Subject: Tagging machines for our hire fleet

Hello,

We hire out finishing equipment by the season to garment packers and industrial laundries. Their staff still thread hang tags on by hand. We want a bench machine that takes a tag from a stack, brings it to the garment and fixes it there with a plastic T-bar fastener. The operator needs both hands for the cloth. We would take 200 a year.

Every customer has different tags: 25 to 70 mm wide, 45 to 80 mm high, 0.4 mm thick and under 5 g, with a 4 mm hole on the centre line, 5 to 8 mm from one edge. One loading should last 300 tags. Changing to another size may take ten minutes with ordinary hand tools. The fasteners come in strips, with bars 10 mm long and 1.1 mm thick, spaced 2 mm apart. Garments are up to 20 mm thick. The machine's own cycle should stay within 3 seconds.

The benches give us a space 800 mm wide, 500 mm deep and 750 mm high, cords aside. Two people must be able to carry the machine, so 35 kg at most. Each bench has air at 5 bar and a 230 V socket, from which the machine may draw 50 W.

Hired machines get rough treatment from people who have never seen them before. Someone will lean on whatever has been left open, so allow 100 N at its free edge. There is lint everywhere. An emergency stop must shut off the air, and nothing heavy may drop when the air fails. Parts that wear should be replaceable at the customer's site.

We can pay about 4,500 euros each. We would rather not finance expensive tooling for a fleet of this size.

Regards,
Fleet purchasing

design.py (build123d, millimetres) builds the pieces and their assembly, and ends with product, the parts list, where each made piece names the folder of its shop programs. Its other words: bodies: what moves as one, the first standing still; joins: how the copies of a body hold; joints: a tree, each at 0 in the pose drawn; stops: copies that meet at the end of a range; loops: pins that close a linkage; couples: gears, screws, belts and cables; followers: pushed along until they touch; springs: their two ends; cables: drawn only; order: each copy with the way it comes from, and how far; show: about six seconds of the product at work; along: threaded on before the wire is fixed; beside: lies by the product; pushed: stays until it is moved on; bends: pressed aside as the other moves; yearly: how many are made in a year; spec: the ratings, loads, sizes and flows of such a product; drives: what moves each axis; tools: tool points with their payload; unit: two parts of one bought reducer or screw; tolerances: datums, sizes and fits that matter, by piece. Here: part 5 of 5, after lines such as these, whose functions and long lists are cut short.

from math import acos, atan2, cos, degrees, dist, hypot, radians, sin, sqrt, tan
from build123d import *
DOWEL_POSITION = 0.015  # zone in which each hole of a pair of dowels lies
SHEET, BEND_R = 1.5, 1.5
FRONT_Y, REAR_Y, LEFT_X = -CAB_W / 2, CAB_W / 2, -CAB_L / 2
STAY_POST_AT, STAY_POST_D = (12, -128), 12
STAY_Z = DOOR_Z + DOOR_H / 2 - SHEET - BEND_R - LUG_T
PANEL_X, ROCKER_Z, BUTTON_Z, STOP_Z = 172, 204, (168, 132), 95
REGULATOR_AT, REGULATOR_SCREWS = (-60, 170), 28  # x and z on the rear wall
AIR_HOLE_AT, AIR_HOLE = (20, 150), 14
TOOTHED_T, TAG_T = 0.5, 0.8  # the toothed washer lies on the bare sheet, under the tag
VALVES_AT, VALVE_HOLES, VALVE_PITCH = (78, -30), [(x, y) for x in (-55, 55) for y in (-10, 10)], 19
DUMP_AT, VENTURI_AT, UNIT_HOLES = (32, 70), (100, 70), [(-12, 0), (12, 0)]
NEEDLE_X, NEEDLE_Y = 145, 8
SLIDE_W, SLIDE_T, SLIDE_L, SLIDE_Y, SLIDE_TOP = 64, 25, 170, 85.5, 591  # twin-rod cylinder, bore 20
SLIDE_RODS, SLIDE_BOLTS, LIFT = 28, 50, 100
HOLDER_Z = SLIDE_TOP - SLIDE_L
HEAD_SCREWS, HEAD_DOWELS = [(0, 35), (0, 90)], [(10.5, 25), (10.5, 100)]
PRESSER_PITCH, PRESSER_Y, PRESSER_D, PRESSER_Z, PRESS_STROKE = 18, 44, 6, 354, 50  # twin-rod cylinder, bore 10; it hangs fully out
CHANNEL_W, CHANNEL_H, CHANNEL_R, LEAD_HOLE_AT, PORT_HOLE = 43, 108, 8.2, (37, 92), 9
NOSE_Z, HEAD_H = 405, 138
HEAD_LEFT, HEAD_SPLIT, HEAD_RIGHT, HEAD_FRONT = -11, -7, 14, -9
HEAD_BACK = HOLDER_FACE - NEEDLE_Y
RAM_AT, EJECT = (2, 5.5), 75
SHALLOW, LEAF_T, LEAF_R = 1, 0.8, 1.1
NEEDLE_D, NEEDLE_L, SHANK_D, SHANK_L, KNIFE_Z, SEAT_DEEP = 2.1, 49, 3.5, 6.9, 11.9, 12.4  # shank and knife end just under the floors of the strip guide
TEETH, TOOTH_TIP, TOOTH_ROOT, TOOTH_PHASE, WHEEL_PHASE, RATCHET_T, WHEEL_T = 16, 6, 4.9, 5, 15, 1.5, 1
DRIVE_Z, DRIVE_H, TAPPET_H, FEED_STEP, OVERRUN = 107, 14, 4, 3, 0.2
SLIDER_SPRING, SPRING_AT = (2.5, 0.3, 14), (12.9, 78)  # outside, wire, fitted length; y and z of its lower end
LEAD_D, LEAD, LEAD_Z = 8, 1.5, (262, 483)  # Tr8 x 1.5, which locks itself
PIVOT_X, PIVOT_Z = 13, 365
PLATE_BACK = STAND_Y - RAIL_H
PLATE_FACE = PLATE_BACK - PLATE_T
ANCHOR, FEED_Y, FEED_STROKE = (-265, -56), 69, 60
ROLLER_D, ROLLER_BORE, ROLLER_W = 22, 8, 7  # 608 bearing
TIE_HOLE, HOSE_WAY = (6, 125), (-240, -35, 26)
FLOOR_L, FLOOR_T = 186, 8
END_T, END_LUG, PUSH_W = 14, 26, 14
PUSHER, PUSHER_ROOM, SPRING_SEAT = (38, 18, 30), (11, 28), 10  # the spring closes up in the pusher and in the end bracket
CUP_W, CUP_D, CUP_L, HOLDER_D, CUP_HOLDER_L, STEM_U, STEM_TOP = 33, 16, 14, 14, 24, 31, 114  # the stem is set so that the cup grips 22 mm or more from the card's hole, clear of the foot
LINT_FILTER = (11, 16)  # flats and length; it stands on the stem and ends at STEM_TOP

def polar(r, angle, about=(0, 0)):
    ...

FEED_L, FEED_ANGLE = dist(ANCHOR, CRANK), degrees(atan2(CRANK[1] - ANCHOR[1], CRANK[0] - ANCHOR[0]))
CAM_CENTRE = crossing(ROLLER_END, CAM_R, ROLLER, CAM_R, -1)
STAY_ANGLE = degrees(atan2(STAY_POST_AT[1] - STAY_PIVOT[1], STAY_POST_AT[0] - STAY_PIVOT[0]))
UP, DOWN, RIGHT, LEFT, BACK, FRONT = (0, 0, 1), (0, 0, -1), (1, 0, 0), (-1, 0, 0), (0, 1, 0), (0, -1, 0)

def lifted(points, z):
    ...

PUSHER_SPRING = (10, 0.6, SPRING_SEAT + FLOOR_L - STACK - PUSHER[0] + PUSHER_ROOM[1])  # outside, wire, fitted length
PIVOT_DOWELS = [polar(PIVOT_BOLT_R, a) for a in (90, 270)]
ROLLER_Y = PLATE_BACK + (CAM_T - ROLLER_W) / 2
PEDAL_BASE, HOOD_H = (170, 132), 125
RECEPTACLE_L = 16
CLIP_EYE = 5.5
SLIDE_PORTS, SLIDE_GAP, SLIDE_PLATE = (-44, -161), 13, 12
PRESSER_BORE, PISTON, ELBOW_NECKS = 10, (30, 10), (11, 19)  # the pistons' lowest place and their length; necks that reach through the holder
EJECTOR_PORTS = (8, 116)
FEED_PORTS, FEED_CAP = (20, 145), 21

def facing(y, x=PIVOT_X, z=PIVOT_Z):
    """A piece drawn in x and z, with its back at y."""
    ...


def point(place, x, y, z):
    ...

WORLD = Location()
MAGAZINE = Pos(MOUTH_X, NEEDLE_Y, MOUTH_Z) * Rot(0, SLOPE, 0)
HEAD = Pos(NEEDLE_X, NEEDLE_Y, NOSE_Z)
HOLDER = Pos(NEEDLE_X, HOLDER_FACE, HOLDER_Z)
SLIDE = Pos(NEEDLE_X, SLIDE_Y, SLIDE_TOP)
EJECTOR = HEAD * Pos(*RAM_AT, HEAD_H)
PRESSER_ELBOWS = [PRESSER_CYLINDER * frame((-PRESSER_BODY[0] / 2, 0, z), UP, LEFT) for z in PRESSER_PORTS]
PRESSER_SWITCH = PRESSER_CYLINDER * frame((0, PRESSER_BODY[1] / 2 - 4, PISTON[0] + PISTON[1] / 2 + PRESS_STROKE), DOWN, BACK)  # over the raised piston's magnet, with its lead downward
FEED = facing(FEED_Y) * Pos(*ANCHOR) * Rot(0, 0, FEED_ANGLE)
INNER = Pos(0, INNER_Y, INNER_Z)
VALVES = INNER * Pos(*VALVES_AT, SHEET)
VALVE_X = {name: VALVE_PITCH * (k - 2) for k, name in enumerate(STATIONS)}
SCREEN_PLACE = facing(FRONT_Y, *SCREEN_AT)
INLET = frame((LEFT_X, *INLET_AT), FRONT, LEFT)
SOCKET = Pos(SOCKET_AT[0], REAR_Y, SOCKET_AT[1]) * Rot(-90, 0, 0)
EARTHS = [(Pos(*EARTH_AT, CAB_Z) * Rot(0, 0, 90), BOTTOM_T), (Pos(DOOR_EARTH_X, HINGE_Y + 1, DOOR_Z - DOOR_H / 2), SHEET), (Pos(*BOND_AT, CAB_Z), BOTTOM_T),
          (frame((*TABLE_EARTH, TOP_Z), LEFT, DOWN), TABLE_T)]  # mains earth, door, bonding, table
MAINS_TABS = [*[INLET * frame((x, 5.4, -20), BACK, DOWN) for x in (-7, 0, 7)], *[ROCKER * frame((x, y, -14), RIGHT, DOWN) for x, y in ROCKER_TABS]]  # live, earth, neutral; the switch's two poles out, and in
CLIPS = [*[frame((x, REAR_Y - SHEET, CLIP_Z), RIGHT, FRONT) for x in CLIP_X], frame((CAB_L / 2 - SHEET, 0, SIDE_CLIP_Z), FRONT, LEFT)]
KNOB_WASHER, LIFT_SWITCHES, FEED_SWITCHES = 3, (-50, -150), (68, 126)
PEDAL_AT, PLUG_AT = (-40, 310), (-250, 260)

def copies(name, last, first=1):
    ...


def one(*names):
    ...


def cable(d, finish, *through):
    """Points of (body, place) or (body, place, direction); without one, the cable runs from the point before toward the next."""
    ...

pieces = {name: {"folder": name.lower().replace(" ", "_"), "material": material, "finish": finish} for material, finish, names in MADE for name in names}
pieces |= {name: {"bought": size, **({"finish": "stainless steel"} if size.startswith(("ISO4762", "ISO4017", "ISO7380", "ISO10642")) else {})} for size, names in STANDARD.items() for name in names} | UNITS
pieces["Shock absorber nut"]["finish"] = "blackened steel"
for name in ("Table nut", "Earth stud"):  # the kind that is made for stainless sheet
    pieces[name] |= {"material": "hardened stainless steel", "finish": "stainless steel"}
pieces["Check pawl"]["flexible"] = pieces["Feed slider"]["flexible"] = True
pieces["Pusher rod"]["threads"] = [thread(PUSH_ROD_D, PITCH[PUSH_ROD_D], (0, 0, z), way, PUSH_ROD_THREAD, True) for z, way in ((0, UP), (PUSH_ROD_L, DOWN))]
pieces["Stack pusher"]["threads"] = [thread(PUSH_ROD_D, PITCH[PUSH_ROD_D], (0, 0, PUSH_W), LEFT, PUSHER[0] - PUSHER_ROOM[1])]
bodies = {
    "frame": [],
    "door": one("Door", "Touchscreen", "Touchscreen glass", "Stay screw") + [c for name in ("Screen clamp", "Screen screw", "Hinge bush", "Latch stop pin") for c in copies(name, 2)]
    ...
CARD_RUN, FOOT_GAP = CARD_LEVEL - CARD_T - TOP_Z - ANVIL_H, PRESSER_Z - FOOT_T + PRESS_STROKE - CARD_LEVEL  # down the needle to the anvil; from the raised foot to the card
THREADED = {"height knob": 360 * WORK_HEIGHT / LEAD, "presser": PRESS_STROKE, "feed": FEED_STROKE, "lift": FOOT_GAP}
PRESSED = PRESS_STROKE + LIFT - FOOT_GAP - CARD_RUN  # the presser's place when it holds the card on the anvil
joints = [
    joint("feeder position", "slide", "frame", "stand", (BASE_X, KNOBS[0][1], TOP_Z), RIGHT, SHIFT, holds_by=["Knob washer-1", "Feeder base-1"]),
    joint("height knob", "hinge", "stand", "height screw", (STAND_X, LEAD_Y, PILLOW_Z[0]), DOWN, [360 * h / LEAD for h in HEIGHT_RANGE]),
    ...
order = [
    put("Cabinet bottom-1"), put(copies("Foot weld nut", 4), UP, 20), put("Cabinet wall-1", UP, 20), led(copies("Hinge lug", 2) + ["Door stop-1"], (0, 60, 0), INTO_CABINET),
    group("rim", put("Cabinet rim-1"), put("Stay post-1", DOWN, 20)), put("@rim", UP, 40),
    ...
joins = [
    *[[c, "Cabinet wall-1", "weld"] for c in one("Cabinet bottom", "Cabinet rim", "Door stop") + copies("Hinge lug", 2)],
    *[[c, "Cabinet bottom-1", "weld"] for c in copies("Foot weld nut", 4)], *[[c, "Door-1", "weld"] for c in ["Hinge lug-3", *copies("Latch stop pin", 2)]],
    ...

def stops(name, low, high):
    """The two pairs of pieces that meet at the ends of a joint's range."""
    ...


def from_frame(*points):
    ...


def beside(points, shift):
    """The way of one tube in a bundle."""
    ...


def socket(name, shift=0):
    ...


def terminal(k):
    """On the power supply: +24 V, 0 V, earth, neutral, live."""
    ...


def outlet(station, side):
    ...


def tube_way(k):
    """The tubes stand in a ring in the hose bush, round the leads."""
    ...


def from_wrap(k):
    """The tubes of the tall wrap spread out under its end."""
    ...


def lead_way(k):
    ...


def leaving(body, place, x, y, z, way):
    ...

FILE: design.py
def from_tab(k):
    return leaving("frame", MAINS_TABS[k], 0, 0, RECEPTACLE_L, UP)


def from_stud(k, body="frame"):
    place, sheet = EARTHS[k]
    return leaving(body, place, 16, 0, sheet + TOOTHED_T + 2.2, RIGHT)


def arriving(spot):
    body, place, *ways = spot
    return body, place, *[tuple(-c for c in way) for way in ways]


def along_wall(shift, out):
    """Through the three clips, from the inlet's side to the switch's."""
    first, second, third = [leaving("frame", clip, 0, shift, CLIP_EYE + out, RIGHT) for clip in CLIPS]
    return [first, second, ("frame", (160, 150 - out, 132 + shift)), ("frame", (196 - out, 112, 148 + shift)), third]


WRAP_END = (18, 144, 256)
HEAD_LOOM = [("head", (88, 112, 470)), ("frame", (43, 135, 379)), ("frame", (22, 139, 307))]
FEED_LOOM = [("carrier", (-225, 96, 331), BACK), ("frame", (-212, 150, 275)), ("frame", (-130, 146, 266)), ("frame", (-36, 140, 276))]
VACUUM_HOSE = [leaving("wrist", MAGAZINE, STEM_U + 14, 0, STEM_TOP + 6, RIGHT), ("carrier", (87, 36, 463)), ("carrier", (66, 76, 486)), ("carrier", (20, 85, 500)), ("carrier", (-16, 106, 497)),
               ("frame", (-45, 152, 440)), ("frame", (-62, 164, 345))]  # its bow gives the slack for the whole height range
TIE_LOOP = [(PLATE_BACK - 3, 0), (PLATE_FACE - 1, 0), (PLATE_FACE - 2.5, 9), (PLATE_FACE + 4, 15.5), (PLATE_BACK + 2.5, 9), (PLATE_BACK + 1, 0), (PLATE_BACK - 3, 0)]
# The door's two leads cross to the cabinet in service loops that run down beside the hinge line, so that its swing doesn't pull on them
SCREEN_LOOP = [*[("door", p) for p in ((-130, -106, 154), (-150, -120, 162), (-160, -144, 148))], *from_frame((-148, -136, 116), (-112, -92, 92))]
DOOR_EARTH_LOOP = [*[("door", p) for p in ((-96, -134, 86), (-136, -134, 98), (-160, -142, 90))], *from_frame((-146, -120, 62), (-152, -82, 76), (-144, -46, 60))]
VENTURI = INNER * Pos(*VENTURI_AT, SHEET)
DUMP = INNER * Pos(*DUMP_AT, SHEET)
PANEL_BACK = FRONT_Y + 33
WRAP, BLUE, ORANGE, RED, LEAD_WIRE, EARTH_WIRE = "#8a8a8c plastic", "#1c3ec8 plastic", "#f4501e plastic", "#e8201c plastic", "dark grey plastic", "#7fb41e plastic"
CORE_COLOURS = [("brown plastic", -1.3), ("blue plastic", 1.3)]  # live and neutral, and their places in the clips

# Rails. Mains, 100-240 V, 0.6 A: C14 inlet with a T2A fuse in the live core, rocker switch in both cores, power supply.
#   24 V, 2.2 A, from the supply to the board: screen 0.13 A, six coils of 0.125 A, relay 0.02 A, sensors 0.05 A. 5 V, 0.1 A, from the board's regulator: controller, RS-485.
#   Air, 5 bar, 75 l/min at full speed: filter-regulator, soft-start and dump valve, valve bank.
# Drives. Feed: valve 1, blue and red tubes in the low wrap. Lift: valve 2, red and blue tubes in the tall wrap; its pilot check valve is the brake.
#   Ejector: valve 3, and presser: valve 4, each by blue and orange tubes in the tall wrap; their down strokes are timed. Suction cup: valve 5, venturi, red hose over the side plate.
#   The five valve coils and the dump valve hang on the six low-side switches of the board (IRLML2060, 1.2 A each, with freewheel diodes), by the sockets "valves" and "dump valve".
# Inputs. Two reed switches each on feed and lift, one on the presser, the vacuum switch, the start button and both contacts of the pedal, which must change over together; the screen by RS-485.
#   One contact of the stop button drops a self-holding relay that feeds the coils, so that the dump valve vents all cylinders but the lift's upper chambers, which the check valve keeps shut until the hand valve is pressed; the other contact tells the controller.
#   Only the reset button draws the relay in again, and the air then comes back slowly.
cables = [
    cable(7, "black rubber", leaving("frame", INLET, 0, 5, 44, UP), *from_frame((-305, 45, 68), (-366, -20, 35), (-388, -58, 22), (-404, -64, 7), (-407, -20, 4), (-418, 110, 4), (-372, 235, 8)), ("frame", (PLUG_AT[0] - 52, PLUG_AT[1], 18), RIGHT)),
    *[cable(2.5, colour, from_tab(2 * k), ("frame", (-138 - 4 * k, 112, 120)), *along_wall(1.4, out), ("frame", (186 - 4 * k, -80, 206)), arriving(from_tab(6 - k))) for k, (colour, out) in enumerate(CORE_COLOURS)],
    *[cable(2.5, colour, from_tab(4 - k), ("frame", (186 - 4 * k, -80, 198)), *map(arriving, along_wall(-1.4, out)[::-1]), *from_frame((-135, 128 - 4 * k, 98), (-158 - 3 * k, 92 - 8 * k, 73)), terminal(4 - k))
      for k, (colour, out) in enumerate(CORE_COLOURS)],
    cable(2.5, EARTH_WIRE, from_tab(1), *from_frame((-160, 66, 78), (-166, 52, 54)), arriving(from_stud(0))),
    cable(2.5, EARTH_WIRE, from_stud(2), *from_frame((-145, -16, 57), (-156, 34, 66)), terminal(2)),
    cable(2.5, EARTH_WIRE, from_stud(1, "door"), *DOOR_EARTH_LOOP, arriving(from_stud(2))),
    cable(2.5, EARTH_WIRE, from_stud(3), *from_frame((-110, 40, 205), (-140, -10, 130), (-143, -28, 62)), arriving(from_stud(2))),
    *[cable(2, colour, arriving(terminal(k)), *from_frame((-150 - 3 * k, 28 + 4 * k, 74), (-136, 4 + 3 * k, 92 + 3 * k)), socket("supply", 4 * k - 2)) for k, colour in enumerate(("red plastic", "black plastic"))],
    cable(4.5, LEAD_WIRE, ("door", point(SCREEN_PLACE, -30, -20, -32), BACK), *SCREEN_LOOP, socket("screen")),
    cable(4, LEAD_WIRE, ("frame", (PANEL_X, PANEL_BACK + 1, STOP_Z), BACK), *from_frame((130, -104, 92), (10, -96, 98)), socket("stop")),
    *[cable(3, LEAD_WIRE, ("frame", (PANEL_X, PANEL_BACK, z), BACK), *from_frame((130, -104, z - 15), (-10, -98, 108 - 4 * k)), socket("buttons", 5 * k - 2.5)) for k, z in enumerate(BUTTON_Z)],
    cable(3.5, LEAD_WIRE, leaving("frame", SOCKET, 0, 0, -12, DOWN), ("frame", (-112, 40, 112)), socket("pedal")),
    cable(5, "black rubber", leaving("frame", SOCKET, 0, 0, 34, UP), ("frame", (-158, 240, 70)), ("frame", (-165, 290, 16)), ("frame", (PEDAL_AT[0] - PEDAL_BASE[0] / 2, PEDAL_AT[1], 10), RIGHT)),
    *[cable(3, "black plastic", ("frame", point(VALVES, x, -50, 62), UP), ("frame", (22, -40 - 4 * k, 134 + 3 * k)), socket("valves", 5 * k - 10)) for k, x in enumerate(VALVE_X.values())],
    cable(3, "black plastic", ("frame", point(DUMP, 0, 0, 55), UP), ("frame", (0, 36, 122)), socket("dump valve")),
    *[cable(1.5, colour, ("frame", point(VENTURI, 15, 2 * k, 44), UP), ("frame", (60, 50 + 2 * k, 132)), ("frame", (-25, 15 + 2 * k, 118)), socket("vacuum switch", 2 * k))
      for k, colour in ((-1, "brown plastic"), (0, "black plastic"), (1, "blue plastic"))],

    cable(6, BLUE, ("frame", (REGULATOR_AT[0] + 38, REAR_Y + 28, REGULATOR_AT[1]), RIGHT), ("frame", (AIR_HOLE_AT[0], REAR_Y + 3, AIR_HOLE_AT[1]), FRONT), ("frame", (AIR_HOLE_AT[0], REAR_Y - 6, AIR_HOLE_AT[1]), FRONT),
          ("frame", (26, 130, 108), (0.1, 0, -1)), ("frame", point(DUMP, 0, 21, 13), FRONT)),
    cable(6, BLUE, ("frame", point(DUMP, 0, -21, 13), FRONT), ("frame", point(VALVES, DUMP_AT[0] - VALVES_AT[0], 37, 13), FRONT)),
    cable(4, BLUE, (*outlet("vacuum", 1)[:2], UP), ("frame", (104, 32, 140)), ("frame", point(VENTURI, -15, 0, 36), DOWN)),
    cable(4, RED, *VACUUM_HOSE, *tube_way(4), ("frame", (70, 105, 170)), ("frame", point(VENTURI, -1, 0, 36), DOWN)),
    cable(4, BLUE, leaving("head", EJECTOR, 0, -14, EJECTOR_PORTS[1] - 18.7, DOWN), ("head", (127, 4, 600)), ("head", (112, 6, 556)), ("head", (105, 30, 537)), ("head", (106, 72, 533)), ("head", (105, 100, 514)),
          *beside(HEAD_LOOM, (-2, -3, 2)), *from_wrap(7), ("frame", (72, 50, 185)), outlet("ejector", 1)),
    cable(4, ORANGE, leaving("head", EJECTOR, -18.7, -14, EJECTOR_PORTS[0], LEFT), ("head", (111, 14, 545)), ("head", (109, 40, 533)), ("head", (110, 74, 527)), ("head", (109, 101, 508)),
          *beside(HEAD_LOOM, (2, -3, -2)), *from_wrap(8), ("frame", (78, 40, 190)), outlet("ejector", -1)),
    cable(4, BLUE, leaving("head", PRESSER_ELBOWS[1], 14, 0, ELBOW_NECKS[1] + 6, RIGHT), ("head", (102, 58, 526)), ("head", (106, 78, 514)), ("head", (105, 100, 496)),
          *beside(HEAD_LOOM, (-5, 0, 0)), *from_wrap(9), ("frame", (90, 50, 188)), outlet("presser", 1)),
    cable(4, ORANGE, leaving("head", PRESSER_ELBOWS[0], 14, 0, ELBOW_NECKS[0] + 6, RIGHT), ("head", (101, 48, 470)), ("head", (106, 72, 484)), ("head", (106, 100, 483)),
          *beside(HEAD_LOOM, (5, 0, 0)), *from_wrap(0), ("frame", (96, 40, 192)), outlet("presser", -1)),
    cable(4, BLUE, leaving("head", SLIDE, -SLIDE_W / 2 - 6, 14, SLIDE_PORTS[0], BACK), ("head", (94, 118, 525)), *beside(HEAD_LOOM, (-2, 2, 2)), *from_wrap(2), ("frame", (54, 50, 180)), outlet("lift", 1)),
    cable(4, RED, leaving("head", SLIDE, -SLIDE_W / 2 - 6, 14, SLIDE_PORTS[1], BACK), ("head", (86, 122, 426)), *beside(HEAD_LOOM[1:], (2, 2, -2)), *from_wrap(1), ("frame", (60, 40, 186)), outlet("lift", -1)),
    *[cable(2.5, "black plastic", leaving("head", SLIDE, 0, SLIDE_T / 2 - 2, z - 11, DOWN), ("head", (132, 103, SLIDE_TOP + z - 20)), ("head", (104, 110, SLIDE_TOP + z - 24)), *beside(HEAD_LOOM[k:], (0, 5 - 11 * k, 0)),
            *lead_way(k), ("frame", (-40, 60, 160)), socket("lift switches", 5 * k - 5)) for k, z in enumerate(LIFT_SWITCHES)],
    cable(2.5, "black plastic", leaving("head", PRESSER_SWITCH, 11, 0, 2, RIGHT), ("head", (NEEDLE_X, 59, 488), BACK), ("head", (NEEDLE_X, 68, 497), UP),
          *[leaving("head", HOLDER, -x / 2, *LEAD_HOLE_AT, LEFT) for x in (CHANNEL_W, SLIDE_W - 4)],
          ("head", (110, 72, 505)), ("head", (110, 101, 491)), *beside(HEAD_LOOM, (0, 0, -5)), *lead_way(4), ("frame", (-36, 60, 164)), socket("lift switches", 5)),
    cable(4, BLUE, leaving("feed cylinder", FEED, FEED_PORTS[0], FEED_CAP / 2 + 6, -18.7, DOWN), *beside(FEED_LOOM[1:], (-2, 2, 0)), *tube_way(5), ("frame", (36, 50, 178)), outlet("feed", 1)),
    cable(4, RED, leaving("feed cylinder", FEED, FEED_PORTS[1] - 18.7, FEED_CAP / 2 + 6, 0, LEFT), leaving("feed cylinder", FEED, 46, 19, 1, LEFT), *beside(FEED_LOOM, (2, -2, 2)), *tube_way(6),
          ("frame", (41, 40, 184)), outlet("feed", -1)),
    *[cable(2.5, "black plastic", leaving("feed cylinder", FEED, x - 11, 0, 11.2, LEFT), *[("feed cylinder", point(FEED, *p)) for p in [(92, 8, 11), (44, 10 + 3 * k, 8), (34, 18 + 3 * k, -4)][1 - k:]],
            *beside(FEED_LOOM, (k, 0, 3 * k - 4)), *lead_way(3 - k), ("frame", (-60, 60, 155)), socket("feed switches", 5 * k - 2.5)) for k, x in enumerate(FEED_SWITCHES)],
    cable(8.5, WRAP, leaving("wrist", MAGAZINE, STEM_U + 22, 0.5, STEM_TOP + 6, RIGHT), *VACUUM_HOSE[1:], ("frame", (6, 147, 275), DOWN)),  # spiral wrap
    cable(1.5, "white plastic", *[("carrier", (PIVOT_X + TIE_HOLE[0], y, PIVOT_Z + TIE_HOLE[1] + z)) for y, z in TIE_LOOP]),  # cable tie
    cable(18, WRAP, (*HEAD_LOOM[0], (-0.4, 0.45, -1)), *HEAD_LOOM[1:], ("frame", WRAP_END, DOWN)),
    cable(11, WRAP, *FEED_LOOM, ("frame", (4, 142, 258), (0.6, 0, -1))),
]

DOWEL_HOLES = {"Head holder": [(x, 3, z) for x, z in HEAD_DOWELS], "Head body": [(x, HEAD_BACK - 3, z + HOLDER_Z - NOSE_Z) for x, z in HEAD_DOWELS],
               "Side plate": lifted(PIVOT_DOWELS, 3), "Pivot block": lifted(PIVOT_DOWELS, 3)}
PIN_SLOT = [["Clamp knob stud-1", "Feeder base-1"]] * 2
product = {
    "name": "Automatic card feeding and tagging machine",
    "yearly": 200,
    "pieces": pieces,
    "bodies": bodies,
    "joins": joins,
    "joints": joints,

    "stops": [*stops("feeder position", *PIN_SLOT), *stops("height", ["Oil cartridge-1", "Feeder base-1"], ["Height nut-1", "Pillow block-2"]),
              *stops("near guide", *[["Guide slider-1", "Magazine floor-1"]] * 2), *stops("far guide", *[["Guide slider-2", "Magazine floor-1"]] * 2),
              *stops("pusher", ["Pusher knob-1", "Pusher bush-1"], ["Stack pusher-1", "End bracket-1"]), *stops("presser", *[["Presser cylinder rods-1", "Presser cylinder-1"]] * 2),
              *stops("card", ["Card-1", "Suction cup-1"], ["Card-1", "Anvil-1"]), *stops("latch", *[["Latch tongue-1", c] for c in copies("Latch stop pin", 2)]),
              *stops("feed", *[["Feed rod-1", "Feed cylinder-1"]] * 2), *stops("lift", *[["Lift cylinder rods-1", "Lift cylinder body-1"]] * 2), *stops("eject", *[["Ejector rod-1", "Ejector cylinder-1"]] * 2),
              *stops("feed slider", *[["Feed slider-1", "Guide pin-1"]] * 2), *stops("shock absorber", None, ["Shock absorber plunger-1", "Shock absorber-1"]),
              *stops("retainer", *[["Cross rod screw-1", "Side plate-1"]] * 2), *stops("door", ["Door-1", "Door stop-1"], ["Door stay-1", "Stay screw-2"])],
    "loops": [{"between": ["stay", "frame"], "type": "slot", "at": [*STAY_POST_AT, STAY_Z - 1.5], "axis": list(UP), "along": [*polar(1, STAY_ANGLE), 0]},
              {"between": ["feed rod", "lever"], "at": point(FEED, FEED_L, 0, 0), "axis": list(BACK)},
              {"between": ["carrier", "roller"], "at": point(facing(ROLLER_Y), *CAM_CENTRE, -ROLLER_W / 2), "axis": list(BACK)}],  # no pin is there: the roller runs in the cam's slot, an arc about this point
    "couples": [{"follows": "height", "drive": "height knob", "ratio": LEAD / 360, "between": ["Height nut-1", "Height screw-1"], "unit": True},
                {"follows": "near guide", "drive": "width knob", "ratio": LEAD / 360, "between": ["Right-hand nut-1", "Width screw-1"], "unit": True},
                {"follows": "far guide", "drive": "width knob", "ratio": LEAD / 360, "between": ["Left-hand nut-1", "Width screw-1"], "left": True, "unit": True}],
    "followers": [{"joint": "shock absorber", "between": ["Shock absorber plunger-1", "Lift cylinder body-1"], "toward": -1},
                  {"joint": "feed slider", "between": ["Feed slider-1", "Drive block-1"], "toward": 1},
                  {"joint": "strip feed", "between": ["Ratchet-1", "Feed slider-1"], "pushed": True}],
    "bends": [["Check pawl-1", "Ratchet-1"], ["Feed slider-1", "Ratchet-1"], *[["Card-1", c] for c in one("Card lip", "Magazine floor", "Separator")]],
    "springs": [{"copy": "Slider spring-1", "from": ["feed slider", point(HEAD, HEAD_SPLIT + SHALLOW / 2, *SPRING_AT)], "to": ["head", point(HEAD, HEAD_SPLIT + SHALLOW / 2, SPRING_AT[0], SPRING_AT[1] + SLIDER_SPRING[2])]},
                {"copy": "Pusher spring-1", "from": ["carrier", point(MAGAZINE, -FLOOR_L - SPRING_SEAT, 0, PUSH_W)], "to": ["pusher", point(MAGAZINE, PUSHER_SPRING[2] - FLOOR_L - SPRING_SEAT, 0, PUSH_W)]}],
    "drives": [{"joint": "feed", "by": ["Feed cylinder-1", "Feed rod-1"], "rated": 86, "peak": 100, "speed": 200},
               {"joint": "lift", "by": ["Lift cylinder rods-1", "Lift cylinder body-1"], "rated": 236, "peak": 314, "speed": 500, "brake": True},  # the brake is a pilot check valve
               {"joint": "presser", "by": ["Presser cylinder-1", "Presser cylinder rods-1"], "rated": 50, "peak": 78, "speed": 400},
               {"joint": "eject", "by": ["Ejector cylinder-1", "Ejector rod-1"], "rated": 33, "peak": 39, "speed": 750}],
    "tools": [{"on": "Suction cup-1", "at": point(MAGAZINE, 0, 0, CUP_W), "payload_kg": 0.005}, {"on": "Needle-1", "at": point(HEAD, 0, 0, -NEEDLE_L), "payload_kg": 0.001}],
    "tolerances": {name: {"features": [{"at": point(WORLD, *p), "size": "H7", "position": DOWEL_POSITION} for p in points]} for name, points in DOWEL_HOLES.items()},
    "cables": cables,
    "order": order,
    "beside": ["Pedal-1", "Mains plug-1"],
    "show": [{"move": {"height knob": THREADED["height knob"], "presser": PRESS_STROKE}, "seconds": 1}, {"move": {"feed": FEED_STROKE}, "seconds": 1.4}, {"move": {"lift": FOOT_GAP}, "seconds": 0.8},
             {"move": {"lift": LIFT, "card": LIFT - FOOT_GAP}, "seconds": 0.2}, {"move": {"presser": PRESSED, "card": CARD_RUN}, "seconds": 0.4},
             {"move": {"eject": EJECT}, "seconds": 0.5}, {"move": {"eject": FEED_STEP}, "seconds": 0.4}, {"move": {"eject": 0, "strip feed": 360 / TEETH}, "seconds": 0.2},
             {"move": {"lift": LIFT - PRESSED, "presser": 0}, "seconds": 0.4}, {"move": {"lift": 0, "presser": PRESS_STROKE}, "seconds": 0.8}],  # the foot holds the goods down while the needle is drawn out
    "spec": {"grams": 28000, "volts": 230, "watts": 50,
             "flows": [{"of": "air", "bar": 0.7, "in": point(MAGAZINE, CUP_L + 6, 0, CUP_W), "out": point(MAGAZINE, STEM_U, 0, STEM_TOP - LINT_FILTER[1] - 6), "bore": 2.5}]},  # suction, through cup holder and stem
}
